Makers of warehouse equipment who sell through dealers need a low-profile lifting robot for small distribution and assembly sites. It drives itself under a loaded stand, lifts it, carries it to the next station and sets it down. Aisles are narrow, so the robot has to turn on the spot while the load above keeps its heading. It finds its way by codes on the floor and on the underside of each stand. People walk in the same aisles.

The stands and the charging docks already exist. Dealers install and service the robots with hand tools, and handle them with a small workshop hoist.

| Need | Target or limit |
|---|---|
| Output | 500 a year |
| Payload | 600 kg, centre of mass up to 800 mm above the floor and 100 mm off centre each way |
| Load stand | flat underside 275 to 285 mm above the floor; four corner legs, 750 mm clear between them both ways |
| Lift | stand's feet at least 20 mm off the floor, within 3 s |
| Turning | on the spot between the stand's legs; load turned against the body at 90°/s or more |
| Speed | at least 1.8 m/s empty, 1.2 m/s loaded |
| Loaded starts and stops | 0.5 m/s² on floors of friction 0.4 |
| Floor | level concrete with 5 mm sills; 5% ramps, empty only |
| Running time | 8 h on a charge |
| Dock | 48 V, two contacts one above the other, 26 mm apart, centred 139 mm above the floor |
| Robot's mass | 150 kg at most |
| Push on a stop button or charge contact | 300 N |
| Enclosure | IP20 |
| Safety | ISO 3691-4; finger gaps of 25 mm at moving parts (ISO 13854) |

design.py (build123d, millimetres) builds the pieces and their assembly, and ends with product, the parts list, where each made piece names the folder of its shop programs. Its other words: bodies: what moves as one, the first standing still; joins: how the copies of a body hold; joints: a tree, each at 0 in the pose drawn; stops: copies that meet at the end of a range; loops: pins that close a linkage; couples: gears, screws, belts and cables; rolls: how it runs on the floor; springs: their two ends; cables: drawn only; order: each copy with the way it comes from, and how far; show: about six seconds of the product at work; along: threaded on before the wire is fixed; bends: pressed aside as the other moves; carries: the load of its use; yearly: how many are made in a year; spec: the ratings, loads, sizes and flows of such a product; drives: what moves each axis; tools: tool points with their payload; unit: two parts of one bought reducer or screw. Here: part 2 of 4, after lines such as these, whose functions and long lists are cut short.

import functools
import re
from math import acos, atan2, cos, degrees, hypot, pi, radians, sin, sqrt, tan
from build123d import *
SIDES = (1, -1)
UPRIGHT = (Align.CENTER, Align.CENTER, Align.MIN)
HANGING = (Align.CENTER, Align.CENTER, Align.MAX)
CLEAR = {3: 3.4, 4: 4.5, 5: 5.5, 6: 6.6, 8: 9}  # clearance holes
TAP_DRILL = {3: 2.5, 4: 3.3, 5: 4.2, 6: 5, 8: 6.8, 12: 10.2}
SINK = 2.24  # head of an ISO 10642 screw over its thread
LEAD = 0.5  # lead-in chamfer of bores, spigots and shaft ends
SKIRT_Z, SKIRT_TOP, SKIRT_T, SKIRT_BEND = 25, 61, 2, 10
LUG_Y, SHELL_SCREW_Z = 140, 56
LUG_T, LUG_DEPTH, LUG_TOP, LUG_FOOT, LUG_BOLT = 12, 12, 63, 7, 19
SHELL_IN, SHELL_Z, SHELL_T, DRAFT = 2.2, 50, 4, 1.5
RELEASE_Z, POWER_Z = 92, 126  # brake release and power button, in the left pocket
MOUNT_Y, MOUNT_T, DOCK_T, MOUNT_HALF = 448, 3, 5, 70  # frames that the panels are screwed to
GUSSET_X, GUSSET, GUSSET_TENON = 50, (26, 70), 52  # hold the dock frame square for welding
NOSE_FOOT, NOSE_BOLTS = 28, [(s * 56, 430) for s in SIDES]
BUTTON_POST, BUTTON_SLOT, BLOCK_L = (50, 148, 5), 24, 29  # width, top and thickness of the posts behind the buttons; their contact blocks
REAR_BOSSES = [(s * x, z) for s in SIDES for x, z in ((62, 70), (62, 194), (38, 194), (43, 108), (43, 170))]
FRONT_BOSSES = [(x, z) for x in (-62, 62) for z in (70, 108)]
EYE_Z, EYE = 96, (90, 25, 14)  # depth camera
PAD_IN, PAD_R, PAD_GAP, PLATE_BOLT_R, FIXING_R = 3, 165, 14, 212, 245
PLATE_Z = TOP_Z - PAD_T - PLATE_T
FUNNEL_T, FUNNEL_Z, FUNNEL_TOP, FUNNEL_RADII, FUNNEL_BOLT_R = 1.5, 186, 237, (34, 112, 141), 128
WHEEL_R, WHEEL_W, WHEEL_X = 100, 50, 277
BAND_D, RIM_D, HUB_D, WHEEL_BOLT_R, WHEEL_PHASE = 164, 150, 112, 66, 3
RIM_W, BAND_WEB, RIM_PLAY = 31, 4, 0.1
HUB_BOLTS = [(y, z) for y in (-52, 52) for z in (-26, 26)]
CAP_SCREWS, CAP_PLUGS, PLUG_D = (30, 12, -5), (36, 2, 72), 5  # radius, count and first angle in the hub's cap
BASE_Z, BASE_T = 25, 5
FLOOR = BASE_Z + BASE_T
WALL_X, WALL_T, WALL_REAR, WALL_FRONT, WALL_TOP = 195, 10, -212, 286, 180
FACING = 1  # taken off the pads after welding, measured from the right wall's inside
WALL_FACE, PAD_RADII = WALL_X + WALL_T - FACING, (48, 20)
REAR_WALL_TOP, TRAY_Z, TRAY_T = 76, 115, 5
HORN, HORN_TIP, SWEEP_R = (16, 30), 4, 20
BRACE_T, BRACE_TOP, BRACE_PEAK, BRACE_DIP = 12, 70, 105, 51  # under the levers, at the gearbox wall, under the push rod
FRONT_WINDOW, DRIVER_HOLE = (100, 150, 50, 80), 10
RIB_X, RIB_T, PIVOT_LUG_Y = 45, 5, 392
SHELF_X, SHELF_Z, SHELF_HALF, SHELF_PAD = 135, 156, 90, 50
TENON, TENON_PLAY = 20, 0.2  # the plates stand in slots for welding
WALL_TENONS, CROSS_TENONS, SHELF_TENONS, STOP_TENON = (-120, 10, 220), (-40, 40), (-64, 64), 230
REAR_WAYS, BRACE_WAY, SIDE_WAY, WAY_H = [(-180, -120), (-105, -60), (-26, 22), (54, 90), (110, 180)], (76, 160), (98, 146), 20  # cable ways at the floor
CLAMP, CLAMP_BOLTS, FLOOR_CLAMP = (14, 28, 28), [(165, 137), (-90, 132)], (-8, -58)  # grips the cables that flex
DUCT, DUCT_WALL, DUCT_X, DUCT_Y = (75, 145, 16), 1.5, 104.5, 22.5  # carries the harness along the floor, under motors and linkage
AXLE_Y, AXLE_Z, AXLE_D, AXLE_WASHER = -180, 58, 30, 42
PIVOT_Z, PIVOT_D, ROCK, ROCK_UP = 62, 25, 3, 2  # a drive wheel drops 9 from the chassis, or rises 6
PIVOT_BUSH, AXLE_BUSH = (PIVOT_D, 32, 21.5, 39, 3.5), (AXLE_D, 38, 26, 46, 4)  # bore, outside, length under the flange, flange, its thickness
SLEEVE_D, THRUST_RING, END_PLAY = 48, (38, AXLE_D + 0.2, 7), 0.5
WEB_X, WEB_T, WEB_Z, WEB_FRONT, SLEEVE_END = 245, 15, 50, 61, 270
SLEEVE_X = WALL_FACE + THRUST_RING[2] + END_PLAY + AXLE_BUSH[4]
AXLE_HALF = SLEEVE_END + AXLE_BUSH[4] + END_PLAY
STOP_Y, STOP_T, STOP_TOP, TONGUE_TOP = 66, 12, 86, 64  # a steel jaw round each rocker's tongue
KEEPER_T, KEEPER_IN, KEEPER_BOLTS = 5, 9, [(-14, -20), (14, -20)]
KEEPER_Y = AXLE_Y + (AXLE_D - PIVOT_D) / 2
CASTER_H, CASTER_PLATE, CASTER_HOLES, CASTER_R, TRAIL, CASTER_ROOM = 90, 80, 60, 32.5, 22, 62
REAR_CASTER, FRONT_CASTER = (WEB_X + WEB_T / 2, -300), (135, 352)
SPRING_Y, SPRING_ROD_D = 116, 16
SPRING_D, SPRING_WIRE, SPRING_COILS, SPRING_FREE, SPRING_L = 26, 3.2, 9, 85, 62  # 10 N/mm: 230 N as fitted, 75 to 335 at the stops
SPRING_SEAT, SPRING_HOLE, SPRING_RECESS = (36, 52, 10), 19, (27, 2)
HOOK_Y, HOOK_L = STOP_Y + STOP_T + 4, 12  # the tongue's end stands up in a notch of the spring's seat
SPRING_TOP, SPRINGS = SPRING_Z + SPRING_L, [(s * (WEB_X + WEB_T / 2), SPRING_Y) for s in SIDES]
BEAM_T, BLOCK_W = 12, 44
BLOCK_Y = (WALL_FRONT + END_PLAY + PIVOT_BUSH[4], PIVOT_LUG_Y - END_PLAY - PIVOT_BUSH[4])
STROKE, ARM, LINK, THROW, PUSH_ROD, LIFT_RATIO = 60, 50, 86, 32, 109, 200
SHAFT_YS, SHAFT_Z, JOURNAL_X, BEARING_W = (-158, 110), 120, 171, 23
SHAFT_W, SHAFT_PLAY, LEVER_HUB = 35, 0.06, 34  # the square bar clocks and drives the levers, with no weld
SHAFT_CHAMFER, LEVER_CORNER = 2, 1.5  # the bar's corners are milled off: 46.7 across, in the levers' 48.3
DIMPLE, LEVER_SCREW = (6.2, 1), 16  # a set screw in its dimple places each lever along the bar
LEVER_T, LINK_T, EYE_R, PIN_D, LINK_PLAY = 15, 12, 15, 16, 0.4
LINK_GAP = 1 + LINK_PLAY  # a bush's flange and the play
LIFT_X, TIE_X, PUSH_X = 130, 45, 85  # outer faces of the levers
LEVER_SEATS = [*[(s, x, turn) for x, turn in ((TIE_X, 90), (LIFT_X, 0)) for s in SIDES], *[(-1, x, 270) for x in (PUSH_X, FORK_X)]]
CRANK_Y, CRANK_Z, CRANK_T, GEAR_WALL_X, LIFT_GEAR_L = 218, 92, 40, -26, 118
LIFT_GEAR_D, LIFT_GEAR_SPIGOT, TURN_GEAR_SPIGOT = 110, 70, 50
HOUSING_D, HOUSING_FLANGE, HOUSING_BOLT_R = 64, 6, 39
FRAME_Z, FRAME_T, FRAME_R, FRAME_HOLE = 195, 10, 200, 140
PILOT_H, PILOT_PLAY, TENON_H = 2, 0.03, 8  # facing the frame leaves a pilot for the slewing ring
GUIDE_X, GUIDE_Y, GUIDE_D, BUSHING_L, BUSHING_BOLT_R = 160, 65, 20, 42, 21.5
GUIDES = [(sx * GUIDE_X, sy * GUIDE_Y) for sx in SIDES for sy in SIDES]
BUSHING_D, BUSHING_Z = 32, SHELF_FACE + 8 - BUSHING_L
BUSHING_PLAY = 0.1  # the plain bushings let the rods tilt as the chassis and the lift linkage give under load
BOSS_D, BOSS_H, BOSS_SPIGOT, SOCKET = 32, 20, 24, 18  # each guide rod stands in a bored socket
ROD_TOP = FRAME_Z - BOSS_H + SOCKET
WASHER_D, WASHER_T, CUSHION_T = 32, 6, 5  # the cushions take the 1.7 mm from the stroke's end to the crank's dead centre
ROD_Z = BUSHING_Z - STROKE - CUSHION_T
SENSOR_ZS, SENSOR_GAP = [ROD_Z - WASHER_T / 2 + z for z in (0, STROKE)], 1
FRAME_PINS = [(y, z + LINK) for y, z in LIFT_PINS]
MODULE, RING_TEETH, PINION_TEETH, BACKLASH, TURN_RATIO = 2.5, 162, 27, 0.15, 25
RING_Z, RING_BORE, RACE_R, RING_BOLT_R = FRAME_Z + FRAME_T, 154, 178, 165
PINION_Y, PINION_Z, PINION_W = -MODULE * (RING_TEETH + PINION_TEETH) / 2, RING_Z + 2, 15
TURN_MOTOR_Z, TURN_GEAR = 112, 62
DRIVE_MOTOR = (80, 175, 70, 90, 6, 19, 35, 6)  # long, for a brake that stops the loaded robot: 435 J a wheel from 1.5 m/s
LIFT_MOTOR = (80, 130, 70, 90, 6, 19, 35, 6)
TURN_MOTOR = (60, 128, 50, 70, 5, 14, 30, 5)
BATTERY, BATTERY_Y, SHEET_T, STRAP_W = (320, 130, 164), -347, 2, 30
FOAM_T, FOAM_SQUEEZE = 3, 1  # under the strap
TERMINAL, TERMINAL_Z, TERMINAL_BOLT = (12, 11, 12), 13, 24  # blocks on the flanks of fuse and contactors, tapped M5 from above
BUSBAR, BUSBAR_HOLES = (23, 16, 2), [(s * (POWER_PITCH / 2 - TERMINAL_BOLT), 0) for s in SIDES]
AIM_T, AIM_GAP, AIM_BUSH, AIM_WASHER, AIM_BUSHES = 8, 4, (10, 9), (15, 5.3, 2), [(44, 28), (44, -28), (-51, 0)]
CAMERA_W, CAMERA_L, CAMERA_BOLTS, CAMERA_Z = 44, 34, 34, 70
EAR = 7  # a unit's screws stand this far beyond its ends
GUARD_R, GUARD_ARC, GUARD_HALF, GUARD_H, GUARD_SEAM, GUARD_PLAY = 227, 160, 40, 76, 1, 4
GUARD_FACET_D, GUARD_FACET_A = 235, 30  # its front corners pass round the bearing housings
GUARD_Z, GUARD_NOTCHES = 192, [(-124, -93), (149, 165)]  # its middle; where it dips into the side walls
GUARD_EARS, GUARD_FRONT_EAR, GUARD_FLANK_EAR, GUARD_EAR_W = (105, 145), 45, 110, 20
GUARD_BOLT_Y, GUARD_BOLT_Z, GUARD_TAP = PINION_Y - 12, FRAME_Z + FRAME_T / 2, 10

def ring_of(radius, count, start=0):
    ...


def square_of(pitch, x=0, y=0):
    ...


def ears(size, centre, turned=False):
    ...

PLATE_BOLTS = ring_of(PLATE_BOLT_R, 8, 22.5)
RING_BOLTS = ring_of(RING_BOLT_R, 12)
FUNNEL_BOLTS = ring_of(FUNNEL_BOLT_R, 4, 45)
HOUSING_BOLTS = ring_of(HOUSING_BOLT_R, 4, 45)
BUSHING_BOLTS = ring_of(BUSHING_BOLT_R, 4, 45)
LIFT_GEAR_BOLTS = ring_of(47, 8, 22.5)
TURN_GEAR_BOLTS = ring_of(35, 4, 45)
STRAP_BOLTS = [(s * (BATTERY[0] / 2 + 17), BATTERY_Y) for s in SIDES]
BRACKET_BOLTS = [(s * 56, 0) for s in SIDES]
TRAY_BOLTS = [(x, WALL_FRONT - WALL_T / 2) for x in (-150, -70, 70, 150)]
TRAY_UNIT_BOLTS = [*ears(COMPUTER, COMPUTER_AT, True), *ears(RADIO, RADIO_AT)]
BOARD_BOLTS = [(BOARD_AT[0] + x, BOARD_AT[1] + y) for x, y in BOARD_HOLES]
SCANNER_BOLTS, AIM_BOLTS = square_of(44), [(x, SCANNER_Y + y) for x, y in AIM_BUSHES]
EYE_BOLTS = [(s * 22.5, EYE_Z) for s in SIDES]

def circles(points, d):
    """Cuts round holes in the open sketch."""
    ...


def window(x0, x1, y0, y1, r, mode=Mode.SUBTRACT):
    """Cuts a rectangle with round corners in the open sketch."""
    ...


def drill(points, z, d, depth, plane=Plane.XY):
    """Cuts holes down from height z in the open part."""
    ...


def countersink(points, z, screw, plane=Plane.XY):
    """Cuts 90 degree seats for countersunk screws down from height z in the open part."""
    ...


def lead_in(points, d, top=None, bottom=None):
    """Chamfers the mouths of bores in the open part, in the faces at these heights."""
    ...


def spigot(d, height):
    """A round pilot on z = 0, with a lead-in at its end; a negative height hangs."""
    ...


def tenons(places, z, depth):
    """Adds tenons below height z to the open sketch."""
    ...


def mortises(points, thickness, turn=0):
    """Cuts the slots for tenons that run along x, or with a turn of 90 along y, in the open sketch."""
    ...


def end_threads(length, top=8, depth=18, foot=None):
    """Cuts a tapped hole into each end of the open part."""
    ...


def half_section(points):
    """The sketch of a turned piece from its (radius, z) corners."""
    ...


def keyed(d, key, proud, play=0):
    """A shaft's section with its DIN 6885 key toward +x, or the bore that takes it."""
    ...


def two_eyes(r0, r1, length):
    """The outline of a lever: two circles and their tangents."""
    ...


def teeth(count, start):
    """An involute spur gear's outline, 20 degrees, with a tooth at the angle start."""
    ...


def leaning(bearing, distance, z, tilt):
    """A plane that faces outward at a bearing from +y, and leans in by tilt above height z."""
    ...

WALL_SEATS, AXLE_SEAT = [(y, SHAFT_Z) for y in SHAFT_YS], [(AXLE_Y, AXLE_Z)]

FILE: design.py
AXLE_KEEPER_BOLTS = [(KEEPER_Y - b, AXLE_Z + a) for a, b in KEEPER_BOLTS]


def wall_blank(side):
    """A side wall, before its pads are faced."""
    with BuildSketch() as outline:
        Polygon((WALL_REAR, FLOOR), (WALL_FRONT, FLOOR), (WALL_FRONT, 150), (WALL_FRONT - 36, WALL_TOP), (WALL_REAR + 20, WALL_TOP), (WALL_REAR, WALL_TOP - 20), align=None)
        tenons(WALL_TENONS, FLOOR, BASE_T - 1)
        mortises([(y, SHELF_Z + WALL_T / 2) for y in SHELF_TENONS], WALL_T)
        window(-50, 50, WHEEL_R - 54, WHEEL_R + 50, 10)  # drive motor
        if side > 0:
            window(CRANK_Y - 42, CRANK_Y + 42, CRANK_Z - 42, CRANK_Z + 42, 6)  # lift motor
            window(CRANK_Y - 24, CRANK_Y + 24, CRANK_Z, CRANK_Z + 53, 4)  # its plugs
            circles([(-GUIDE_Y, z) for z in SENSOR_ZS], 12)  # M12 x 1
        else:
            circles([(CRANK_Y + a, CRANK_Z + b) for a, b in LIFT_GEAR_BOLTS], DRIVER_HOLE)  # a straight driver reaches the lift gearbox's screws
            circles([(CRANK_Y, CRANK_Z)], 60)
        window(*SIDE_WAY, FLOOR - 10, FLOOR + WAY_H + 6, 8)
        for ys in GUARD_NOTCHES:
            window(*ys, GUARD_Z - GUARD_H / 2 - 3, WALL_TOP + 10, 5)
        circles(WALL_SEATS, HOUSING_D)
        circles([(y + a, z + b) for y, z in WALL_SEATS for a, b in HOUSING_BOLTS], 6)
        circles(AXLE_SEAT, AXLE_D)
        circles(AXLE_KEEPER_BOLTS + CLAMP_BOLTS, 5)
    return outline.sketch


def thrust_pad():
    with BuildSketch() as outline:
        SlotCenterPoint((Vector(WALL_SEATS[0]) + Vector(AXLE_SEAT[0])) / 2, AXLE_SEAT[0], 2 * PAD_RADII[1])
    return outline.sketch


def side_wall(side):
    """Its outside is faced for the bearing housings and the thrust ring, 408 over both walls."""
    face = WALL_T - FACING if side > 0 else FACING
    with BuildPart() as p:
        extrude(wall_blank(side), amount=WALL_T, dir=(0, 0, 1))
        with BuildSketch(Plane.XY.offset(face)):
            with Locations(*WALL_SEATS):
                Circle(PAD_RADII[0])
            add(thrust_pad())
        extrude(amount=side * FACING, mode=Mode.SUBTRACT)
        for seats, d in ((WALL_SEATS, HOUSING_D), (AXLE_SEAT, AXLE_D)):
            lead_in(seats, d, **{"top" if side > 0 else "bottom": face})
    return p.part


def make_side_wall():
    return side_wall(1)


def make_left_wall():
    return side_wall(-1)


def make_rocker_stop():
    """Drawn in (x, z). The rocker's tongue meets its jaws at both ends of the swing; the motor's cables pass over its shoulder."""
    jaw = lambda z, a: AXLE_Z + (z - AXLE_Z) / cos(radians(a)) + (STOP_Y + STOP_T - AXLE_Y) * tan(radians(a))
    low, high, root, tip, throat = jaw(WEB_Z, -ROCK), jaw(TONGUE_TOP, ROCK_UP), WALL_X + WALL_T, WEB_X + WEB_T - 2, WEB_X - 2.5
    with BuildPart() as p:
        with BuildSketch() as outline:
            Polygon((root, FLOOR), (tip, FLOOR), (tip, low), (throat, low), (throat, high), (tip, high), (tip, STOP_TOP),
                    (throat - 12, STOP_TOP), (throat - 12, high - 2), (root, high - 2), align=None)
            fillet([v for v in outline.vertices() if root < v.X < tip], 2)
            tenons([STOP_TENON], FLOOR, BASE_T - 1)
        extrude(amount=STOP_T)
    return p.part


def cross_wall(top, corners=(), ways=(), way_h=WAY_H):
    """A wall between the side walls, seen from the front, with a horn at each end. corners: those of its upper edge, from left to right."""
    horn = [(WALL_X, FLOOR), (WALL_X, top + HORN[1]), (WALL_X - HORN_TIP, top + HORN[1]), (WALL_X - HORN[0], top)]
    with BuildSketch() as outline:
        Polygon(*horn, *[(-x, z) for x, z in corners], *[(-x, z) for x, z in reversed(horn)], align=None)
        fillet([v for v in outline.vertices() if abs(v.X) < WALL_X - 2 * HORN_TIP], SWEEP_R)
        for x0, x1 in ways:
            window(-x0, -x1, FLOOR - 10, FLOOR + way_h, 6)
        tenons(CROSS_TENONS, FLOOR, BASE_T - 1)
    return outline.sketch


def make_front_wall():
    with BuildPart() as p:
        with BuildSketch():
            add(cross_wall(TRAY_Z))
            circles([(0, PIVOT_Z)], PIVOT_D)
            for s in SIDES:
                window(s * FRONT_WINDOW[0], s * FRONT_WINDOW[1], *FRONT_WINDOW[2:], 14)
        extrude(amount=WALL_T)
        drill([(x, -WALL_T / 2) for x, _ in TRAY_BOLTS], TRAY_Z, 5, 10, Plane.XZ.rotated((180, 0, 0)))
        drill([(x, -WALL_T / 2) for x, _ in TRAY_BOLTS], TRAY_Z, 4.2, 14, Plane.XZ.rotated((180, 0, 0)))
    return p.part


def make_rear_wall():
    with BuildPart() as p:
        extrude(cross_wall(REAR_WALL_TOP, ways=REAR_WAYS), amount=RIB_T, dir=(0, 0, 1))
    return p.part


GEAR_WALL_HALF = WALL_FRONT - WALL_T - CRANK_Y
BRACE_Y = CRANK_Y - GEAR_WALL_HALF - BRACE_T


def make_brace():
    """Carries the gearbox wall's rear edge to both side walls, against the push rod's pull and the front casters' lift."""
    dip = [(-LIFT_X - 20, BRACE_TOP), (-PUSH_X - 23, BRACE_DIP), (21 - PUSH_X, BRACE_DIP)]
    peak = [(GEAR_WALL_X - 17, BRACE_PEAK), (GEAR_WALL_X + 11, BRACE_PEAK), (GEAR_WALL_X + 86, BRACE_TOP)]
    with BuildPart() as p:
        extrude(cross_wall(BRACE_TOP, dip + peak, [BRACE_WAY], WAY_H - 4), amount=BRACE_T, dir=(0, 0, 1))
    return p.part


def gearbox_blank():
    half = GEAR_WALL_HALF
    with BuildSketch() as outline:
        Polygon((-half, FLOOR - CRANK_Z), (half, FLOOR - CRANK_Z), (half, half), (-half, half), align=None)
        fillet(outline.vertices().group_by(Axis.Y)[-1], 20)
        tenons([0], FLOOR - CRANK_Z, BASE_T - 1)
        circles([(0, 0)], LIFT_GEAR_SPIGOT)
        circles(LIFT_GEAR_BOLTS, CLEAR[8])
    return outline.sketch


def make_gearbox_wall():
    """Drawn about the crank's axis. The gearbox's seat is faced and bored after welding, square to the lift's shafts."""
    with BuildPart() as p:
        extrude(gearbox_blank(), amount=WALL_T, dir=(0, 0, 1))
        drill([(0, 0)], FACING, LIFT_GEAR_D + 2, FACING)
        lead_in([(0, 0)], LIFT_GEAR_SPIGOT, bottom=FACING)
        countersink(LIFT_GEAR_BOLTS, WALL_T, 8)
    return p.part


SHELF_SEATS = [(0, s * GUIDE_Y) for s in SIDES]


def shelf_blank():
    x0, x1 = SHELF_X - GUIDE_X, WALL_X - GUIDE_X
    with BuildSketch() as outline:
        Polygon((x0, -SHELF_HALF), (x1, -SHELF_HALF), (x1, SHELF_HALF), (x0, SHELF_HALF), align=None)
        fillet(outline.vertices().group_by(Axis.X)[0], 6)
        with Locations(*[(x1, y) for y in SHELF_TENONS]):
            Rectangle(WALL_T - 2, TENON, align=(Align.MIN, Align.CENTER))
        circles(SHELF_SEATS, BUSHING_D)
        circles([(a, y + b) for _, y in SHELF_SEATS for a, b in BUSHING_BOLTS], 5)
        circles([(0, 0)], 8)
    return outline.sketch


def make_guide_shelf():
    """Drawn about the middle between its two guide bushings. Both shelves are faced and bored in one set-up, so the bushings need no setting."""
    with BuildPart() as p:
        extrude(shelf_blank(), amount=WALL_T, dir=(0, 0, 1))
        with Locations((SHELF_PAD / 2, 0, WALL_T)):
            Box(2 * SHELF_PAD, 3 * SHELF_HALF, FACING, align=(Align.MAX, Align.CENTER, Align.MAX), mode=Mode.SUBTRACT)
        lead_in(SHELF_SEATS, BUSHING_D, WALL_T - FACING)
    return p.part


def make_pivot_lug():
    with BuildPart() as p:
        with BuildSketch():
            Polygon((-RIB_X, FLOOR), (RIB_X, FLOOR), (RIB_X, CASTER_H + 2), (-RIB_X, CASTER_H + 2), align=None)
            circles([(0, PIVOT_Z)], PIVOT_D)
            circles([(a, PIVOT_Z - b) for a, b in KEEPER_BOLTS], 5)
        extrude(amount=WALL_T)
    return p.part


def make_nose_rib():
    """Its top edge stops the cross rocker."""
    top, end = PIVOT_Z + (CASTER_H - PIVOT_Z) / cos(radians(ROCK)) - (RIB_X + RIB_T) * tan(radians(ROCK)), PIVOT_LUG_Y + WALL_T + 4
    with BuildPart() as p:
        with BuildSketch():
            Polygon((WALL_FRONT, FLOOR), (end + 10, FLOOR), (end, top), (WALL_FRONT, top), align=None)
        extrude(amount=RIB_T)
    return p.part


def make_skirt_lug():
    """Drawn in (x, z) from the skirt's inside; the shell's edge hangs over its step."""
    step, toe = SKIRT_T - SHELL_IN - SHELL_T - 0.4, -LUG_BOLT - 7
    with BuildPart() as p:
        with BuildSketch():
            Polygon((toe, FLOOR), (0, FLOOR), (0, SHELL_Z - 0.5), (step, SHELL_Z - 0.5), (step, LUG_TOP), (-LUG_DEPTH, LUG_TOP), (-LUG_DEPTH, FLOOR + LUG_FOOT), (toe, FLOOR + LUG_FOOT), align=None)
        extrude(amount=LUG_T)
        drill([(SHELL_SCREW_Z, LUG_T / 2)], 0, 4, LUG_DEPTH, Plane.YZ)
        drill([(-LUG_BOLT, LUG_T / 2)], -FLOOR, CLEAR[5], LUG_FOOT, Plane.XZ)
    return p.part


def panel_frame(foot, top, bosses):
    with BuildSketch() as outline:
        Polygon((-MOUNT_HALF, foot), (MOUNT_HALF, foot), (MOUNT_HALF, top), (-MOUNT_HALF, top), align=None)
        fillet(outline.vertices().group_by(Axis.Y)[-1], 4)
        circles(bosses, 4)
    return outline.sketch


def make_dock_frame():
    with BuildPart() as p:
        with BuildSketch():
            add(panel_frame(FLOOR, 201, REAR_BOSSES))
            window(-35, 35, 62, 184, 10)
            tenons(CROSS_TENONS, FLOOR, BASE_T - 1)
            mortises([(s * (GUSSET_X + RIB_T / 2), GUSSET_TENON) for s in SIDES], RIB_T, 90)
        extrude(amount=DOCK_T)
    return p.part


def make_dock_gusset():
    """Drawn in (y, z) from the dock frame's back."""
    with BuildPart() as p:
        with BuildSketch():
            Polygon((0, FLOOR), (GUSSET[0], FLOOR), (GUSSET[0], FLOOR + RIB_T), (RIB_T, FLOOR + GUSSET[1]), (0, FLOOR + GUSSET[1]), align=None)
            with Locations((0, GUSSET_TENON)):
                Rectangle(DOCK_T - 1, TENON, align=(Align.MAX, Align.CENTER))
        extrude(amount=RIB_T)
    return p.part


NOSE_BEND = 2 * MOUNT_T  # outside radius


def nose_face():
    """The nose frame above its bend."""
    with BuildSketch() as outline:
        add(panel_frame(FLOOR + NOSE_BEND, TRAY_Z, FRONT_BOSSES))
        window(-36, 36, 54, 80, 6)
        window(-9, 9, EYE_Z - 6, EYE_Z + 6, 2)
        circles(EYE_BOLTS, CLEAR[3])
    return outline.sketch


def make_nose_frame():
    """An angle, drawn from its inner face. Depth camera and front panel go on it at the bench; then its foot is screwed down."""
    middle, toe = FLOOR + MOUNT_T / 2, MOUNT_T - NOSE_FOOT
    with BuildPart() as p:
        with BuildSketch(Plane.YZ):
            with BuildLine():
                FilletPolyline((middle, toe), (middle, MOUNT_T / 2), (FLOOR + 2 * NOSE_BEND, MOUNT_T / 2), radius=NOSE_BEND - MOUNT_T / 2)
            trace(line_width=MOUNT_T)
        extrude(amount=MOUNT_HALF, both=True)
        extrude(nose_face(), amount=MOUNT_T, dir=(0, 0, 1))
        drill([(x, y - MOUNT_Y + MOUNT_T) for x, y in NOSE_BOLTS], -FLOOR, CLEAR[5], MOUNT_T, Plane.XZ)
    return p.part


def folded(corners, width):
    """A strip of sheet bent at right angles through these corners of its middle line, in (x, z)."""
    with BuildPart() as p:
        with BuildSketch(Plane.XZ):
            with BuildLine():
                FilletPolyline(*corners, radius=1.5 * SHEET_T)
            trace(line_width=SHEET_T)
        extrude(amount=width / 2, both=True)
    return p.part


def hat(inside, height, foot):
    """The middle line of a strap that stands on z = 0 over a room of this width and height."""
    x, z, low = (inside + SHEET_T) / 2, height + SHEET_T / 2, SHEET_T / 2
    return [(-foot, low), (-x, low), (-x, z), (x, z), (x, low), (foot, low)]


TRAY_LINE = [(s * (BATTERY[1] / 2 + 0.5 + SHEET_T / 2), z) for s, z in ((-1, 15), (-1, SHEET_T / 2), (1, SHEET_T / 2), (1, 15))]
STRAP_LINE = hat(BATTERY[0] + 1, BATTERY[2] + SHEET_T + FOAM_T - FOAM_SQUEEZE, STRAP_BOLTS[0][0] + 9)
BRACKET_LINE = hat(84, CAMERA_Z - FLOOR - SHEET_T, BRACKET_BOLTS[0][0] + 9)
TRAY_W = BATTERY[0] - 40


def make_button_post():
    """Stands behind a button and takes its push; the slot suits both ends of the robot."""
    width, top, thickness = BUTTON_POST
    with BuildPart() as p:
        with BuildSketch() as outline:
            Polygon((-width / 2, FLOOR), (width / 2, FLOOR), (width / 2, top), (-width / 2, top), align=None)
            fillet(outline.vertices().group_by(Axis.Y)[-1], 6)
            tenons([0], FLOOR, BASE_T - 1)
            with Locations((0, (POWER_Z + RELEASE_Z) / 2)):
                SlotCenterToCenter(POWER_Z - RELEASE_Z, BUTTON_SLOT, rotation=90, mode=Mode.SUBTRACT)
        extrude(amount=thickness)
    return p.part


def make_battery_tray():
    return folded(TRAY_LINE, TRAY_W)


def make_battery_strap():
    with BuildPart() as p:
        add(folded(STRAP_LINE, STRAP_W))
        drill([(x, 0) for x, _ in STRAP_BOLTS], SHEET_T, CLEAR[5], SHEET_T)
    return p.part


def make_camera_bracket():
    with BuildPart() as p:
        add(folded(BRACKET_LINE, CAMERA_W))
        drill(BRACKET_BOLTS, SHEET_T, CLEAR[5], SHEET_T)
        drill([(0, 0)], CAMERA_Z - FLOOR, 26, SHEET_T)
        drill(square_of(CAMERA_BOLTS), CAMERA_Z - FLOOR, CLEAR[3], SHEET_T)
    return p.part


def make_electronics_tray():
    with BuildPart() as p:
        with BuildSketch() as outline:
            half = [(164, WALL_FRONT - WALL_T), (164, WALL_FRONT + 2), (WALL_X - 5, WALL_FRONT + 2), (WALL_X - 5, 380), (160, 402), (60, 402), (60, MOUNT_Y)]
            Polygon(*half, *[(-x, y) for x, y in reversed(half)], align=None)
            fillet(outline.vertices(), 5)
            circles(TRAY_BOLTS, CLEAR[5])
            circles(AIM_BOLTS, 5)
            circles(TRAY_UNIT_BOLTS, 4)
            circles(BOARD_BOLTS, 3)
        extrude(amount=TRAY_T)
    return p.part


def make_scanner_plate():
    """Drawn about the scanner's axis. It stands on three bushes, M10 x 1, and is clamped by a screw through each."""
    with BuildPart() as p:
        with BuildSketch() as outline:
            window(-34, 54, -38, 38, 10, Mode.ADD)
            SlotCenterPoint((AIM_BUSHES[2][0] / 2, 0), AIM_BUSHES[2], 2 * AIM_BUSH[0])
            fillet([v for v in outline.vertices() if abs(v.X + 34) < 0.01 and abs(v.Y) < 11], 6)
            circles(AIM_BUSHES, AIM_BUSH[0])
            circles(SCANNER_BOLTS, CLEAR[5])
        extrude(amount=AIM_T)
        countersink(SCANNER_BOLTS, 0, 5, Plane.XY.rotated((0, 180, 0)))
    return p.part


# ---- Rockers

def web_blank():
    tail, seat, tip, hook = REAR_CASTER[1] - CASTER_PLATE / 2 + 6, CASTER_H + WALL_T, HOOK_Y + HOOK_L, TONGUE_TOP + SPRING_SEAT[2]
    with BuildSketch() as outline:
        Polygon((tip, WEB_Z), (tip, hook), (HOOK_Y, hook), (HOOK_Y, TONGUE_TOP), (WEB_FRONT, TONGUE_TOP), (WEB_FRONT, 155), (-70, 155),
                (tail, seat + 22), (tail, seat), (tail + CASTER_PLATE - 2, seat), (AXLE_Y - 32, WEB_Z), align=None)
        fillet([v for v in outline.vertices() if v.Y > seat + 1], 10)
        fillet([v for v in outline.vertices() if v.X > 0 and v.Y < hook - 1], 3)
        circles(AXLE_SEAT, SLEEVE_D + 0.2)  # a saddle, welded to the sleeve on both faces
        circles([(0, WHEEL_R)], DRIVE_MOTOR[2])
        circles([(a, WHEEL_R + b) for a, b in motor_bolts(DRIVE_MOTOR)], 6)
        circles([(a, WHEEL_R + b) for a, b in HUB_BOLTS], CLEAR[8])
        circles([(-100, 108)], 64)  # also lets the rear clamp's screw and its key through
    return outline.sketch


def make_rocker_web():
    """Drawn in (y, z), with the tongue for the stop at its front."""
    with BuildPart() as p:
        extrude(web_blank(), amount=WEB_T, dir=(0, 0, 1))
        lead_in([(0, WHEEL_R)], DRIVE_MOTOR[2], WEB_T, 0)
    return p.part


def spring_seat_blank():
    width, length, _ = SPRING_SEAT
    rear = HOOK_Y - SPRING_Y
    with BuildSketch() as outline:
        Polygon((-width / 2, rear), (width / 2, rear), (width / 2, rear + length), (-width / 2, rear + length), align=None)
        fillet(outline.vertices().group_by(Axis.Y)[-1], 12)
        with Locations((0, rear)):
            Rectangle(WEB_T + TENON_PLAY, HOOK_L, align=(Align.CENTER, Align.MIN), mode=Mode.SUBTRACT)
        circles([(0, 0)], SPRING_HOLE)
    return outline.sketch


def make_spring_seat():
    """Drawn about the spring's rod. The spring stands in its recess, and its underside meets the buffer."""
    with BuildPart() as p:
        extrude(spring_seat_blank(), amount=SPRING_SEAT[2], dir=(0, 0, 1))
        drill([(0, 0)], SPRING_SEAT[2], *SPRING_RECESS)
    return p.part


def make_spring_rod():
    """Stands on the base plate, guides spring and buffer, and carries the washer that holds the spring down."""
    with BuildPart() as p:
        Cylinder(SPRING_ROD_D / 2, SPRING_TOP - FLOOR, align=UPRIGHT)
        chamfer(p.edges().filter_by(GeomType.CIRCLE), LEAD)
        end_threads(SPRING_TOP - FLOOR, foot=6)
    return p.part


def make_rocker_spring():
    return tube(SPRING_D, SPRING_D - 2 * SPRING_WIRE, SPRING_L)


def collar(outside, bore, length):
    """A turned ring with a lead-in at each edge."""
    with BuildPart() as p:
        add(tube(outside, bore, length))
        chamfer(p.edges().filter_by(GeomType.CIRCLE), LEAD)
    return p.part


def make_pivot_sleeve():
    return collar(SLEEVE_D, AXLE_BUSH[1], SLEEVE_END - SLEEVE_X)


def make_thrust_ring():
    """Holds the rocker off the wall, clear of the bearing housing's flange."""
    return collar(*THRUST_RING)


def make_caster_shelf():
    with BuildPart() as p:
        with BuildSketch():
            RectangleRounded(CASTER_PLATE, CASTER_PLATE, 6)
            circles(square_of(CASTER_HOLES), 8)
        extrude(amount=WALL_T)
    return p.part


def make_cross_beam():
    with BuildPart() as p:
        with BuildSketch():
            RectangleRounded(2 * FRONT_CASTER[0] + CASTER_PLATE, CASTER_PLATE - 2, 6)
            circles([q for s in SIDES for q in square_of(CASTER_HOLES, s * FRONT_CASTER[0])], 8)
        extrude(amount=BEAM_T)
    return p.part


def make_pivot_block():
    """Drawn along its bore."""
    with BuildPart() as p:
        with BuildSketch(), Locations((0, CASTER_H - PIVOT_Z)):
            Rectangle(BLOCK_W, 50, align=(Align.CENTER, Align.MAX))
        extrude(amount=BLOCK_Y[1] - BLOCK_Y[0])
        drill([(0, 0)], BLOCK_Y[1] - BLOCK_Y[0], PIVOT_BUSH[1], BLOCK_Y[1] - BLOCK_Y[0])
        lead_in([(0, 0)], PIVOT_BUSH[1], BLOCK_Y[1] - BLOCK_Y[0], 0)
    return p.part


PIN_PLAY, SLOT_DEPTH = 0.04, PIVOT_D / 2 - KEEPER_IN
AXLE_SLOT = AXLE_HALF + WALL_X - KEEPER_T - 0.2
CROSS_SLOT = PIVOT_LUG_Y + 2 * WALL_T - WALL_FRONT
CROSS_PIN_L = CROSS_SLOT + KEEPER_T + 7

def pivot_pin(d, length, slot):
    """A pivot pin with the slot for its keeper plate toward -y."""
    r = (d - PIN_PLAY) / 2
    with BuildPart() as p:
        revolve(half_section([(0, 0), (r - 1, 0), (r, 1), (r, length - 1), (r - 1, length), (0, length)]), Axis.Z)
        with Locations((0, SLOT_DEPTH - d / 2, slot)):
            Box(d, 5, KEEPER_T + 0.2, align=(Align.CENTER, Align.MAX, Align.MIN), mode=Mode.SUBTRACT)
    return p.part


def make_rocker_axle():
    with BuildPart() as p:
        add(pivot_pin(AXLE_D, 2 * AXLE_HALF, AXLE_SLOT))
        end_threads(2 * AXLE_HALF)
    return p.part


def make_cross_pin():
    return pivot_pin(PIVOT_D, CROSS_PIN_L, CROSS_SLOT)


def make_keeper():
    """Drawn about the pin that it holds."""
    with BuildPart() as p:
        with BuildSketch():
            window(-23, 23, -29, -KEEPER_IN - 0.1, 3, Mode.ADD)
            circles(KEEPER_BOLTS, CLEAR[5])
        extrude(amount=KEEPER_T)
    return p.part


def sunk_washer(d):
    with BuildPart() as p:
        Cylinder(d / 2, WASHER_T, align=UPRIGHT)
        drill([(0, 0)], WASHER_T, CLEAR[8], WASHER_T)
        countersink([(0, 0)], WASHER_T, 8)
    return p.part


def make_end_washer():
    return sunk_washer(WASHER_D)


def make_axle_washer():
    return sunk_washer(AXLE_WASHER)


# ---- Lift

SHAFT_HALF, JOURNAL_R = JOURNAL_X + BEARING_W, 12.51  # m6 seats; 1 mm short of each wall, to drop in between them


SHAFT_NOSE = [(25, LIFT_X), (17, LIFT_X + 8), (17, JOURNAL_X - 2.5), (15.5, JOURNAL_X - 1), (15.5, JOURNAL_X)]  # the taper leads the levers on
# Each dimple, in the flat behind its lever; z looks out of the bar
DIMPLES = [Plane(Rot(0, 0, turn) * Plane((-SHAFT_W / 2, 0, s * (x - LEVER_T / 2)), z_dir=(-1, 0, 0)).location) for s, x, turn in LEVER_SEATS]


def make_lift_shaft():
    half = [*SHAFT_NOSE, (JOURNAL_R, JOURNAL_X), (JOURNAL_R, SHAFT_HALF - 1), (JOURNAL_R - 1, SHAFT_HALF), (0, SHAFT_HALF)]
    with BuildPart() as p:
        with BuildSketch() as section:
            Rectangle(SHAFT_W, SHAFT_W)
            chamfer(section.vertices(), SHAFT_CHAMFER)
        extrude(amount=SHAFT_HALF, both=True)
        revolve(half_section([*[(r, -z) for r, z in reversed(half)], *half]), Axis.Z, mode=Mode.INTERSECT)
        for seat in DIMPLES:
            drill([(0, 0)], 0, *DIMPLE, seat)
    return p.part


LEVER_TAIL = Plane((-LEVER_HUB, 0, LEVER_T / 2), z_dir=(-1, 0, 0))


def make_lever():
    with BuildPart() as p:
        with BuildSketch():
            add(two_eyes(LEVER_HUB, EYE_R, ARM))
            RectangleRounded(SHAFT_W + SHAFT_PLAY, SHAFT_W + SHAFT_PLAY, LEVER_CORNER, mode=Mode.SUBTRACT)
            circles([(ARM, 0)], PIN_D)
        extrude(amount=LEVER_T)
        lead_in([(ARM, 0)], PIN_D, LEVER_T, 0)
        drill([(0, 0)], 1, 6, LEVER_HUB, LEVER_TAIL)
    return p.part


def rod_blank(length):
    with BuildSketch() as outline:
        Rectangle(length, 20, align=(Align.MIN, Align.CENTER))
        with Locations((0, 0), (length, 0)):
            Circle(EYE_R)
        fillet([v for v in outline.vertices() if abs(abs(v.Y) - 10) < 0.01], 12)
        circles([(0, 0), (length, 0)], PIN_D + 2)
    return outline.sketch


def connecting_rod(length):
    with BuildPart() as p:
        extrude(rod_blank(length), amount=LINK_T, dir=(0, 0, 1))
        lead_in([(0, 0), (length, 0)], PIN_D + 2, LINK_T, 0)
    return p.part


def make_lift_link():
    return connecting_rod(LINK)


def make_tie_rod():
    return connecting_rod(SHAFT_YS[1] - SHAFT_YS[0])


def make_push_rod():
    return connecting_rod(PUSH_ROD)


CRANK_HUB, CRANK_BORE, CRANK_SHAFT = 30, 32.04, 32.01  # F7 on k6: the slit hub slides on, and two pinch screws draw it shut
CRANK_TAIL, CRANK_TAIL_W, CRANK_TAIL_R, CRANK_SLIT = 36, 40, 4, 2
PINCH_D, PINCH_L, PINCH_X, PINCH_SEAT, PINCH_SPOT, PINCH_PITCH = 8, 35, -24, 18, 15, 20
PINCH_BOLTS = [(PINCH_X, (CRANK_T + s * PINCH_PITCH) / 2) for s in SIDES]


def crank_blank():
    with BuildSketch() as outline:
        add(two_eyes(CRANK_HUB, EYE_R + 1, THROW))
        window(-CRANK_TAIL, 0, -CRANK_TAIL_W / 2, CRANK_TAIL_W / 2, CRANK_TAIL_R, Mode.ADD)
        fillet([v for v in outline.vertices() if -CRANK_HUB < v.X < 0], CRANK_TAIL_R)
    return outline.sketch


def make_crank():
    with BuildPart() as p:
        with BuildSketch():
            add(crank_blank())
            Rectangle(CRANK_TAIL, CRANK_SLIT, align=(Align.MAX, Align.CENTER), mode=Mode.SUBTRACT)
            add(keyed(CRANK_BORE, 10, 3.3), rotation=-90, mode=Mode.SUBTRACT)  # DIN 6885 keyway 10
            circles([(THROW, 0)], PIN_D)
        extrude(amount=CRANK_T)
        lead_in([(0, 0)], CRANK_BORE, CRANK_T)
        lead_in([(THROW, 0)], PIN_D, CRANK_T, 0)
        drill([(0, CRANK_T / 2)], CRANK_HUB + 1, 6, 13, Plane.XZ)  # set screw on the key
        drill(PINCH_BOLTS, CRANK_HUB, PINCH_SPOT, CRANK_HUB - PINCH_SEAT, Plane.XZ)
        drill(PINCH_BOLTS, PINCH_SEAT, CLEAR[PINCH_D], PINCH_SEAT, Plane.XZ)
        drill(PINCH_BOLTS, 0, PINCH_D, CRANK_HUB, Plane.XZ)
    return p.part


def pin_grip(lever):
    return LINK_PLAY + LINK_T + LINK_GAP + lever + 0.1


def link_pin(lever):
    """z = 0 is the underside of its head; the groove takes a DIN 6799 clip."""
    r, grip = PIN_D / 2 - 0.02, pin_grip(lever)
    with BuildPart() as p:
        revolve(half_section([(0, 3), (10.5, 3), (11, 2.5), (11, 0), (r, 0), (r, -grip), (6, -grip), (6, -grip - 1.35), (r, -grip - 1.35),
                              (r, -grip - 3.5), (r - 1, -grip - 4.5), (0, -grip - 4.5)]), Axis.Z)
    return p.part


def make_link_pin():
    return link_pin(LEVER_T)


def make_fork_pin():
    return link_pin(2 * LEVER_T)


def make_crank_pin():
    return link_pin(CRANK_T)


HOUSING_L, HOUSING_BORE = WALL_FACE - JOURNAL_X, 46
BEARING_SEAT, SEAT_DEPTH = 52.02, BEARING_W + 0.3  # H7; between the faced pads each shaft has 0.6 of end float


def make_bearing_housing():
    """z = 0 is the face that lies on the wall; the seat takes a bearing BS2-2205."""
    r, seat, floor = HOUSING_D / 2 - 0.02, BEARING_SEAT / 2, SEAT_DEPTH - HOUSING_L
    with BuildPart() as p:
        revolve(half_section([(HOUSING_BORE / 2, HOUSING_FLANGE), (45.5, HOUSING_FLANGE), (46, HOUSING_FLANGE - 0.5), (46, 0), (r, 0), (r, 1 - HOUSING_L), (r - 1, -HOUSING_L),
                              (seat + 0.5, -HOUSING_L), (seat, 0.5 - HOUSING_L), (seat, floor), (HOUSING_BORE / 2, floor)]), Axis.Z)
        drill(HOUSING_BOLTS, HOUSING_FLANGE, CLEAR[6], HOUSING_FLANGE)
    return p.part


GUARD_SEATS = [seat for s in SIDES for seat in (
    Plane((s * GUARD_FRONT_EAR, GUARD_R, 0), z_dir=(0, 1, 0)), Plane((s * GUARD_R, GUARD_FLANK_EAR, 0), z_dir=(s, 0, 0)),
    *[leaning(s * a, GUARD_R, 0, 0) for a in GUARD_EARS], Plane((s * GUARD_HALF, GUARD_BOLT_Y, 0), z_dir=(s, 0, 0)))]
FRAME_GEAR_BOLTS = [(a, PINION_Y + b) for a, b in TURN_GEAR_BOLTS]


def frame_blank():
    with BuildSketch() as outline:
        for a in GUARD_EARS:
            for s in SIDES:
                Rectangle(GUARD_EAR_W, GUARD_R + 10, rotation=s * a, align=(Align.CENTER, Align.MIN))
        Circle(GUARD_R, mode=Mode.INTERSECT)
        with Locations(*[(s * GUARD_FRONT_EAR, 0) for s in SIDES]):
            Rectangle(GUARD_EAR_W, GUARD_R, align=(Align.CENTER, Align.MIN))
        with Locations((0, GUARD_FLANK_EAR)):
            Rectangle(2 * GUARD_R, GUARD_EAR_W)
        Circle(FRAME_R)
        window(-LIFT_X - 9, LIFT_X + 9, 0, FRAME_PINS[1][0] + 28, 14, Mode.ADD)
        window(-GUARD_HALF, GUARD_HALF, PINION_Y - GUARD_HALF, 0, 5, Mode.ADD)
        Circle(FRAME_HOLE, mode=Mode.SUBTRACT)
        with PolarLocations(FRAME_HOLE, 4, 45):
            SlotCenterToCenter(2 * (FRAME_HOLE - FUNNEL_BOLT_R), 20)  # ears for the funnel's spacers
        mortises([(s * (LIFT_X - LEVER_T / 2), y) for s in SIDES for y, _ in FRAME_PINS], LEVER_T, 90)
        circles([(0, PINION_Y)], TURN_GEAR_SPIGOT)
        circles(FRAME_GEAR_BOLTS, CLEAR[5])
        circles(GUIDES, BOSS_SPIGOT + TENON_PLAY)
        circles(RING_BOLTS, 8)
        circles(FUNNEL_BOLTS, 4)
    return outline.sketch


def make_lift_frame():
    """Its top is faced after welding. The ring's pilot and the gearbox's seat are cut in that set-up, and fix the gears' centre distance."""
    top, pilot = FRAME_T + PILOT_H, RING_BORE - PILOT_PLAY
    with BuildPart() as p:
        extrude(frame_blank(), amount=top, dir=(0, 0, 1))
        revolve(half_section([(pilot, FRAME_T), (2 * FRAME_R, FRAME_T), (2 * FRAME_R, top), (pilot - LEAD, top), (pilot, top - LEAD)]), Axis.Z, mode=Mode.SUBTRACT)
        countersink(FRAME_GEAR_BOLTS, FRAME_T, 5)
        lead_in([(0, PINION_Y)], TURN_GEAR_SPIGOT, bottom=0)
        for seat in GUARD_SEATS:
            drill([(0, 0)], 0, 3, GUARD_TAP, Pos(0, 0, FRAME_T / 2) * seat.location)
            drill([(0, 0)], 0, TAP_DRILL[3], GUARD_TAP + 3, Pos(0, 0, FRAME_T / 2) * seat.location)
    return p.part


def lug_blank():
    rise = FRAME_Z - FRAME_PINS[0][1]
    with BuildSketch() as outline:
        Circle(EYE_R)
        Polygon((-EYE_R, 0), (EYE_R, 0), (EYE_R + 5, rise), (-EYE_R - 5, rise), align=None)
        tenons([0], rise + TENON_H, TENON_H)
        circles([(0, 0)], PIN_D)
    return outline.sketch


def make_frame_lug():
    """Drawn about its pin."""
    with BuildPart() as p:
        extrude(lug_blank(), amount=LEVER_T, dir=(0, 0, 1))
        lead_in([(0, 0)], PIN_D, LEVER_T, 0)
    return p.part


def make_guide_boss():
    """z = 0 is the mouth of its socket, H7; its spigot stands in the frame."""
    r, bore, neck, top = BOSS_D / 2, GUIDE_D / 2 + 0.01, BOSS_SPIGOT / 2, BOSS_H + TENON_H
    with BuildPart() as p:
        revolve(half_section([(bore + LEAD, 0), (r, 0), (r, BOSS_H), (neck, BOSS_H), (neck, top - LEAD), (neck - LEAD, top), (CLEAR[8] / 2, top),
                              (CLEAR[8] / 2, SOCKET), (bore, SOCKET), (bore, LEAD)]), Axis.Z)
        countersink([(0, 0)], top, 8)
    return p.part


def make_guide_rod():
    with BuildPart() as p:
        Cylinder(GUIDE_D / 2, ROD_TOP - ROD_Z, align=UPRIGHT)
        chamfer(p.edges().filter_by(GeomType.CIRCLE), 0.8)
        end_threads(ROD_TOP - ROD_Z)
    return p.part


def guard_corners(out):
    """The right half of the line that lies out from the guard's inside: from the end of its arc round the pinion, and the two corners of its front."""
    half, r, a, facet = GUARD_HALF + out, GUARD_R + out, radians(GUARD_ARC), radians(GUARD_FACET_A)
    x, y, d = r * sin(a), r * cos(a), GUARD_FACET_D + out
    return [(x, y), (half, y + (x - half) * tan(a)), (half, PINION_Y - half)], [(r, (d - r * sin(facet)) / cos(facet)), ((d - r * cos(facet)) / sin(facet), r)]


def keyhole(out):
    """The outline that lies out from the guard's inside, round slewing ring and pinion."""
    (rear, front), r, middle = guard_corners(out), GUARD_R + out, radians((90 + GUARD_ARC) / 2)
    left = lambda points: [(-x, y) for x, y in reversed(points)]
    with BuildSketch() as outline:
        with BuildLine():
            Polyline(*rear, *left(rear))
            Polyline((r, 0), *front, *left(front), (-r, 0))
            for s in SIDES:
                ThreePointArc((s * r, 0), (s * r * sin(middle), r * cos(middle)), (s * rear[0][0], rear[0][1]))
        make_face()
        fillet(outline.vertices().group_by(Axis.Y)[1], max(2 * SHEET_T - out, SHEET_T))
        fillet([v for v in outline.vertices() if v.Y > 1 or v.Y < PINION_Y - GUARD_HALF + 1], SHEET_T + out)
    return outline.sketch


def guard_seats(side):
    """The screws of one half, on its outside; the left half is the right one turned over."""
    return [Plane(Pos(0, 0, side * (GUARD_BOLT_Z - GUARD_Z)) * seat.offset(SHEET_T).location) for seat in GUARD_SEATS[:len(GUARD_SEATS) // 2]]


def lift_guard(side):
    """Drawn about its middle height. Its screws lie flush; with the lift raised they stand over the deck."""
    with BuildPart() as p:
        with BuildSketch():
            add(keyhole(SHEET_T))
            add(keyhole(0), mode=Mode.SUBTRACT)
            split(bisect_by=Plane.YZ.offset(GUARD_SEAM / 2), keep=Keep.TOP)
        extrude(amount=GUARD_H / 2, both=True)
        for seat in guard_seats(side):
            drill([(0, 0)], 1, CLEAR[3], SHEET_T + 2, seat)
            countersink([(0, 0)], 0, 3, seat)
    return p.part


def make_lift_guard():
    return lift_guard(1)


def make_left_guard():
    return lift_guard(-1)


def make_pinion():
    with BuildPart() as p:
        with BuildSketch():
            add(teeth(PINION_TEETH, 0))
            add(keyed(16, 5, 2.3), mode=Mode.SUBTRACT)  # DIN 6885 keyway 5
        extrude(amount=PINION_W)
        lead_in([(0, 0)], 16, PINION_W, 0)
    return p.part


def make_busbar():
    """Links fuse and contactors."""
    with BuildPart() as p:
        with BuildSketch():
            RectangleRounded(*BUSBAR[:2], 2)
            circles(BUSBAR_HOLES, CLEAR[5])
        extrude(amount=BUSBAR[2])
    return p.part



def motor_bolts(size):
    return ring_of(size[3] / 2, 4, 45)


def servo_case(size, plugs=None):
    """z = 0 is the flange's face. Stator, then brake and encoder under the rear cap. The plugs stand on its top this far back, or on its end."""
    flange, length, pilot, _, screw, shaft, _, _ = size
    with BuildPart() as p:
        with BuildSketch():
            RectangleRounded(flange, flange, 5)
        extrude(amount=-length)
        with Locations(*[(x * 1.12, y * 1.12, -10) for x, y in motor_bolts(size)]):
            Box(3.4 * screw, 3.4 * screw, length, align=HANGING, mode=Mode.SUBTRACT)
        for z in (-length + 22, -length + 54):
            with BuildSketch(Plane.XY.offset(z)):
                Rectangle(flange + 2, flange + 2)
                Rectangle(flange - 2, flange - 2, mode=Mode.SUBTRACT)
            extrude(amount=1, mode=Mode.SUBTRACT)
        add(spigot(pilot - 0.04, 3))
        drill(motor_bolts(size), 0, CLEAR[screw], 10)
        drill([(0, 0)], 3, shaft + 1.1, length - 5)
        drill([(0, 0)], -16, flange / 2 + 1, length - 74)
        with Locations(*[(x, flange / 2, -plugs) if plugs else (x, 0, -length) for x in (-11, 11)]):
            Box(16, 20, 16)
    return p.part


def servo_rotor(size):
    flange, length, _, _, _, shaft, reach, key = size
    with BuildPart() as p:
        core, r = flange / 4, shaft / 2
        revolve(half_section([(0, 4), (r + 0.5, 4), (r + 0.5, -16.2), (core, -16.2), (core, 58.2 - length), (r + 0.5, 58.2 - length), (r + 0.5, 10 - length), (0, 10 - length)]), Axis.Z)
        add(spigot(shaft, reach))
        extrude(Pos(0, 0, 8) * keyed(shaft, key, 0.4 * key), amount=reach - 10)
    return p.part


SUN_BEARING = 16


def sun_seat(size, motor_face):
    """Cuts the seat of the sun shaft's bearing in the open gearbox; motor_face looks at the motor."""
    drill([(0, 0)], 0.05 - SUN_BEARING, size[5] + 24.1, 10.1, motor_face)


def gearbox_input(size, length):
    """The sun shaft's keyed sleeve with its bearing, drawn from the motor's flange."""
    shaft, reach, key = size[5:]
    with BuildPart() as p:
        with Locations((0, 0, 7)):
            Cylinder(shaft / 2 + 5, length - 7, align=UPRIGHT)
        with Locations((0, 0, SUN_BEARING)):
            Cylinder(shaft / 2 + 12, 10, align=UPRIGHT)
        extrude(keyed(shaft, key, 0.4 * key + 0.2), amount=reach + 1, mode=Mode.SUBTRACT)
    return p.part


HUB_X, HUB_PLATE = WEB_X + WEB_T, 14
HUB_CAP = WHEEL_X + WHEEL_W + 1 - HUB_X
HUB_SEAT = WHEEL_X + WHEEL_W - RIM_W - BAND_WEB - HUB_X


def make_hub_carrier():
    """z = 0 is the face that lies on the rocker."""
    with BuildPart() as p:
        with BuildSketch():
            RectangleRounded(130, 104, 16)
            circles(HUB_BOLTS, 8)
        extrude(amount=HUB_PLATE)
        add(spigot(DRIVE_MOTOR[2] - 0.04, -6))
        Cylinder(44, HUB_CAP - 10.1, align=UPRIGHT)
        drill([(0, 0)], HUB_CAP, 29.1, 100)
        sun_seat(DRIVE_MOTOR, Plane.YX.offset(WEB_T))
    return p.part


def make_hub_ring():
    with BuildPart() as p:
        r = HUB_D / 2
        revolve(half_section([(44.05, HUB_PLATE + 0.2), (47, HUB_PLATE + 0.2), (47, HUB_SEAT - 12), (73, HUB_SEAT - 12), (73, HUB_SEAT), (r, HUB_SEAT), (r, HUB_CAP - 1.2),
                              (r - 1.2, HUB_CAP), (0, HUB_CAP), (0, HUB_CAP - 10), (44.05, HUB_CAP - 10)]), Axis.Z)
        drill(ring_of(WHEEL_BOLT_R, 6), HUB_SEAT, 6, 12)
        drill(ring_of(*CAP_SCREWS), HUB_CAP, 5, 3.5)
        with BuildSketch(Plane.XY.offset(HUB_CAP - 3.5)), Locations(*ring_of(*CAP_SCREWS)):  # the heads of the cap's sunk screws
            Circle(2.25)
            RegularPolygon(1, 6, major_radius=False, mode=Mode.SUBTRACT)
        extrude(amount=2.5)
        drill(ring_of(*CAP_PLUGS), HUB_CAP, PLUG_D, PLUG_D)
    return p.part


def make_lift_gearbox():
    """z = 0 is its output face."""
    with BuildPart() as p:
        Cylinder(LIFT_GEAR_D / 2, LIFT_GEAR_L - 26, align=HANGING)
        with BuildSketch(Plane.XY.offset(-LIFT_GEAR_L)):
            RectangleRounded(84, 84, 8)
        extrude(amount=26)
        add(spigot(LIFT_GEAR_SPIGOT - 0.04, 6))
        drill([(0, 0)], 6, 40.1, 46)
        drill([(0, 0)], -16, 70.2, 24)
        drill([(0, 0)], 0, 29.1, LIFT_GEAR_L)
        drill([(0, 0)], 5 - LIFT_GEAR_L, LIFT_MOTOR[2], 5)
        sun_seat(LIFT_MOTOR, Plane.YX.offset(LIFT_GEAR_L))
        drill(LIFT_GEAR_BOLTS, 0, 8, 18)
        drill(motor_bolts(LIFT_MOTOR), 14 - LIFT_GEAR_L, 6, 14)
    return p.part


CRANK_SEAT = PUSH_X - CRANK_T + GEAR_WALL_X


def make_lift_output():
    with BuildPart() as p:
        revolve(half_section([(0, -39.8), (35, -39.8), (35, -16.2), (20, -16.2), (20, CRANK_SEAT), (0, CRANK_SEAT)]), Axis.Z)
        add(Pos(0, 0, CRANK_SEAT) * spigot(CRANK_SHAFT, CRANK_T - 0.5))
        extrude(Pos(0, 0, CRANK_SEAT) * keyed(CRANK_SHAFT, 10, 3, -0.02), amount=CRANK_T - 1.5)
    return p.part


TURN_DROP, TURN_REACH = FRAME_Z - TURN_MOTOR_Z, 46


def make_turn_gearbox():
    """z = 0 is its output face; the motor comes from -x."""
    motor_face = Plane((-TURN_REACH, 0, -TURN_DROP), x_dir=(0, -1, 0), z_dir=(-1, 0, 0))
    with BuildPart() as p:
        with BuildSketch():
            RectangleRounded(TURN_GEAR, TURN_GEAR, 5)
        extrude(amount=-TURN_DROP - TURN_GEAR / 2)
        with BuildSketch(motor_face):
            RectangleRounded(TURN_GEAR - 2, TURN_GEAR - 2, 5)
        extrude(amount=-20)
        add(spigot(TURN_GEAR_SPIGOT - 0.04, 5))
        drill([(0, 0)], 5, 22.1, TURN_DROP + 15)
        drill([(0, 0)], -10, 44.2, 20)
        drill([(0, 0)], 0, 24.1, TURN_REACH - 10, motor_face)
        drill([(0, 0)], 0, TURN_MOTOR[2], 5, motor_face)
        sun_seat(TURN_MOTOR, motor_face)
        drill(TURN_GEAR_BOLTS, 0, 5, 14)
        drill(motor_bolts(TURN_MOTOR), 0, 5, 14, motor_face)
    return p.part


def make_turn_output():
    seat = PINION_Z - FRAME_Z
    with BuildPart() as p:
        revolve(half_section([(0, -TURN_DROP - 9), (11, -TURN_DROP - 9), (11, -29.8), (22, -29.8), (22, -10.2), (11, -10.2), (11, seat), (0, seat)]), Axis.Z)
        add(Pos(0, 0, seat) * spigot(15.98, PINION_W - 1))
        extrude(Pos(0, 0, seat) * keyed(15.98, 5, 2, -0.02), amount=PINION_W - 2)
        drill([(0, 0)], seat + PINION_W, 5, 16)
    return p.part


RING_H = PLATE_Z - RING_Z


def make_inner_ring():
    with BuildPart() as p:
        revolve(half_section([(RING_BORE, LEAD), (RING_BORE + LEAD, 0), (RACE_R, 0), (RACE_R, 10), (RACE_R + 4, 14), (RACE_R, 18), (RACE_R, RING_H - 4), (RING_BORE, RING_H - 4)]), Axis.Z)
        drill(RING_BOLTS, RING_H, CLEAR[8], RING_H)
        drill(RING_BOLTS, RING_H - 4, 14, 9)
    return p.part


def make_outer_ring():
    r = RACE_R + 0.1
    with BuildPart() as p:
        with BuildSketch(Plane.XY.offset(2.5)):
            add(teeth(RING_TEETH, -90))
            Circle(190, mode=Mode.SUBTRACT)
        extrude(amount=PINION_W - 1)
        revolve(half_section([(r, 2.5), (196, 2.5), (196, RING_H - 10), (PLATE_BOLT_R + 12, RING_H - 10), (PLATE_BOLT_R + 12, RING_H), (r, RING_H), (r, 18), (r + 4, 14), (r, 10)]), Axis.Z)
        drill(PLATE_BOLTS, RING_H, 8, 10)
    return p.part


def make_caster_plate():
    """z = 0 is the floor, here and in fork and wheels."""
    with BuildPart() as p:
        with BuildSketch(Plane.XY.offset(CASTER_H - 5)):
            RectangleRounded(CASTER_PLATE, CASTER_PLATE, 8)
            circles(square_of(CASTER_HOLES), CLEAR[8])
        extrude(amount=5)
        revolve(half_section([(0, 72), (20, 72), (20, 77), (12, 77), (12, CASTER_H - 5), (0, CASTER_H - 5)]), Axis.Z)
    return p.part


def make_caster_fork():
    with BuildPart() as p:
        with BuildSketch(Plane.YZ):
            with Locations((-TRAIL, CASTER_R)):
                Circle(14)
            Polygon((-TRAIL - 14, CASTER_R), (-TRAIL + 11, CASTER_R - 8), (24, 68), (-28, 68), align=None)
            circles([(-TRAIL, CASTER_R)], 12.1)
        extrude(amount=5, both=True)
        revolve(half_section([(0, 68), (31, 68), (31, 84.9), (12.1, 84.9), (12.1, 77.1), (20.1, 77.1), (20.1, 71.9), (0, 71.9)]), Axis.Z)
    return p.part


def make_caster_wheels():
    with BuildPart() as p:
        with Locations(*[(s * 14.1, -TRAIL, CASTER_R) for s in SIDES]):
            Cylinder(CASTER_R, 17.8, rotation=(0, 90, 0))
        fillet(p.edges().filter_by(GeomType.CIRCLE), 3)
        with Locations((0, -TRAIL, CASTER_R)):
            Cylinder(6, 20, rotation=(0, 90, 0))
    return p.part


def flanged_bush(bore, outside, length, flange_d, flange_t):
    """z = 0 is the underside of the flange."""
    with BuildPart() as p:
        revolve(half_section([(bore / 2, flange_t), (flange_d / 2, flange_t), (flange_d / 2, 0), (outside / 2, 0), (outside / 2, LEAD - length),
                              (outside / 2 - LEAD, -length), (bore / 2, -length)]), Axis.Z)
    return p.part


def pivot_bush(size):
    """Its outside is 0.04 over its seat."""
    return flanged_bush(size[0], size[1] + 0.04, *size[2:])


def make_guide_bushing():
    """A PTFE-lined plain linear bushing with the body and square flange of size LMK20."""
    with BuildPart() as p:
        with BuildSketch():
            RectangleRounded(42, 42, 5)
            circles(BUSHING_BOLTS, CLEAR[5])
        extrude(amount=8)
        add(spigot(BUSHING_D - 0.02, 8 - BUSHING_L))
        drill([(0, 0)], 8, GUIDE_D + BUSHING_PLAY, BUSHING_L)
    return p.part


def tube(outside, bore, length):
    with BuildPart() as p:
        Cylinder(outside / 2, length, align=UPRIGHT)
        drill([(0, 0)], length, bore, length)
    return p.part


def stud_post(d, height, thread, stud, tapped=0):
    """A rubber buffer or spacer on a threaded stud."""
    with BuildPart() as p:
        Cylinder(d / 2, height, align=UPRIGHT)
        Cylinder(thread / 2, stud, align=HANGING)
        if tapped:
            drill([(0, 0)], height, thread, tapped)
    return p.part


def make_clip():
    with BuildPart() as p:
        add(tube(23, 12, 1.3))
        Box(12, 10.5, 1.3, align=(Align.MIN, Align.CENTER, Align.MIN), mode=Mode.SUBTRACT)
    return p.part


def nut(d, flats, height):
    with BuildPart() as p:
        with BuildSketch():
            RegularPolygon(flats / 2, 6, major_radius=False)
            Circle(d / 2, mode=Mode.SUBTRACT)
        extrude(amount=height)
    return p.part


def screw(kind, d, length):
    """z = 0 is the face that bears; the shank points to -z."""
    r, key = d / 2, {3: 2.5, 4: 3, 5: 4, 6: 5, 8: 6}.get(d, 2.5)
    head, high = {3: (2.75, 3), 4: (3.5, 4), 5: (4.25, 5), 6: (5, 6), 8: (6.5, 8)}.get(d, (0.95 * d, 0))
    top, section = {
        "cap": (high, [(r, 0), (head, 0), (head, high - 0.1 * d), (head - 0.1 * d, high)]),
        "button": (0.55 * d, [(r, 0), (0.95 * d, 0), (0.95 * d, 0.1 * d), (0.75 * d, 0.35 * d), (0.42 * d, 0.55 * d)]),
        "pan": (0.8 * d, [(r, 0), (0.95 * d, 0), (0.95 * d, 0.45 * d), (0.6 * d, 0.8 * d)]),
        "sunk": (0, [(r, r - SINK * r), (SINK * r, 0)]), "set": (0, [(r, 0)])}[kind]
    with BuildPart() as p:
        revolve(half_section([(0, -length), (r - 0.1 * d, -length), (r, 0.1 * d - length), *section, (0, top)]), Axis.Z)
        with BuildSketch(Plane.XY.offset(top)):
            RegularPolygon(key / 2 if kind == "cap" else 0.3 * d, 6, major_radius=False)
        extrude(amount=-0.4 * d, mode=Mode.SUBTRACT)
    return p.part


def unit(size, sockets, screw_d=5, fins=0):
    """A boxed unit on a foot plate with an ear at each end of x. sockets: the middle of each, on a face of the box."""
    length, width, height = size
    with BuildPart() as p:
        Box(length, width, height, align=UPRIGHT)
        fillet(p.edges().filter_by(Axis.Z), 3)
        with BuildSketch():
            RectangleRounded(length + 4 * EAR - 2, min(width - 8, 24), 4)
            circles(ears(size, (0, 0)), CLEAR[screw_d])
        extrude(amount=3)
        if fins:
            with Locations((0, 0, height)), GridLocations(1, (width - 8) / fins, 1, fins):
                Box(length + 2, (width - 8) / fins / 2, 8, align=HANGING, mode=Mode.SUBTRACT)
        with Locations(*sockets):
            Box(12, 12, 12)
    return p.part


def switchgear(size, sockets, flanks):
    """A unit with a terminal block on these flanks."""
    with BuildPart() as p:
        add(unit(size, sockets))
        with Locations(*[(0, s * (size[1] + TERMINAL[1]) / 2, TERMINAL_Z) for s in flanks]):
            Box(*TERMINAL, align=HANGING)
        drill([(0, s * TERMINAL_BOLT) for s in flanks], TERMINAL_Z, 5, 10)
    return p.part


def make_duct():
    with BuildPart() as p:
        Box(*DUCT, align=UPRIGHT)
        with Locations((0, 0, DUCT_WALL)):
            Box(DUCT[0] - 2 * DUCT_WALL, DUCT[1], DUCT[2] - 2 * DUCT_WALL, align=UPRIGHT, mode=Mode.SUBTRACT)
    return p.part
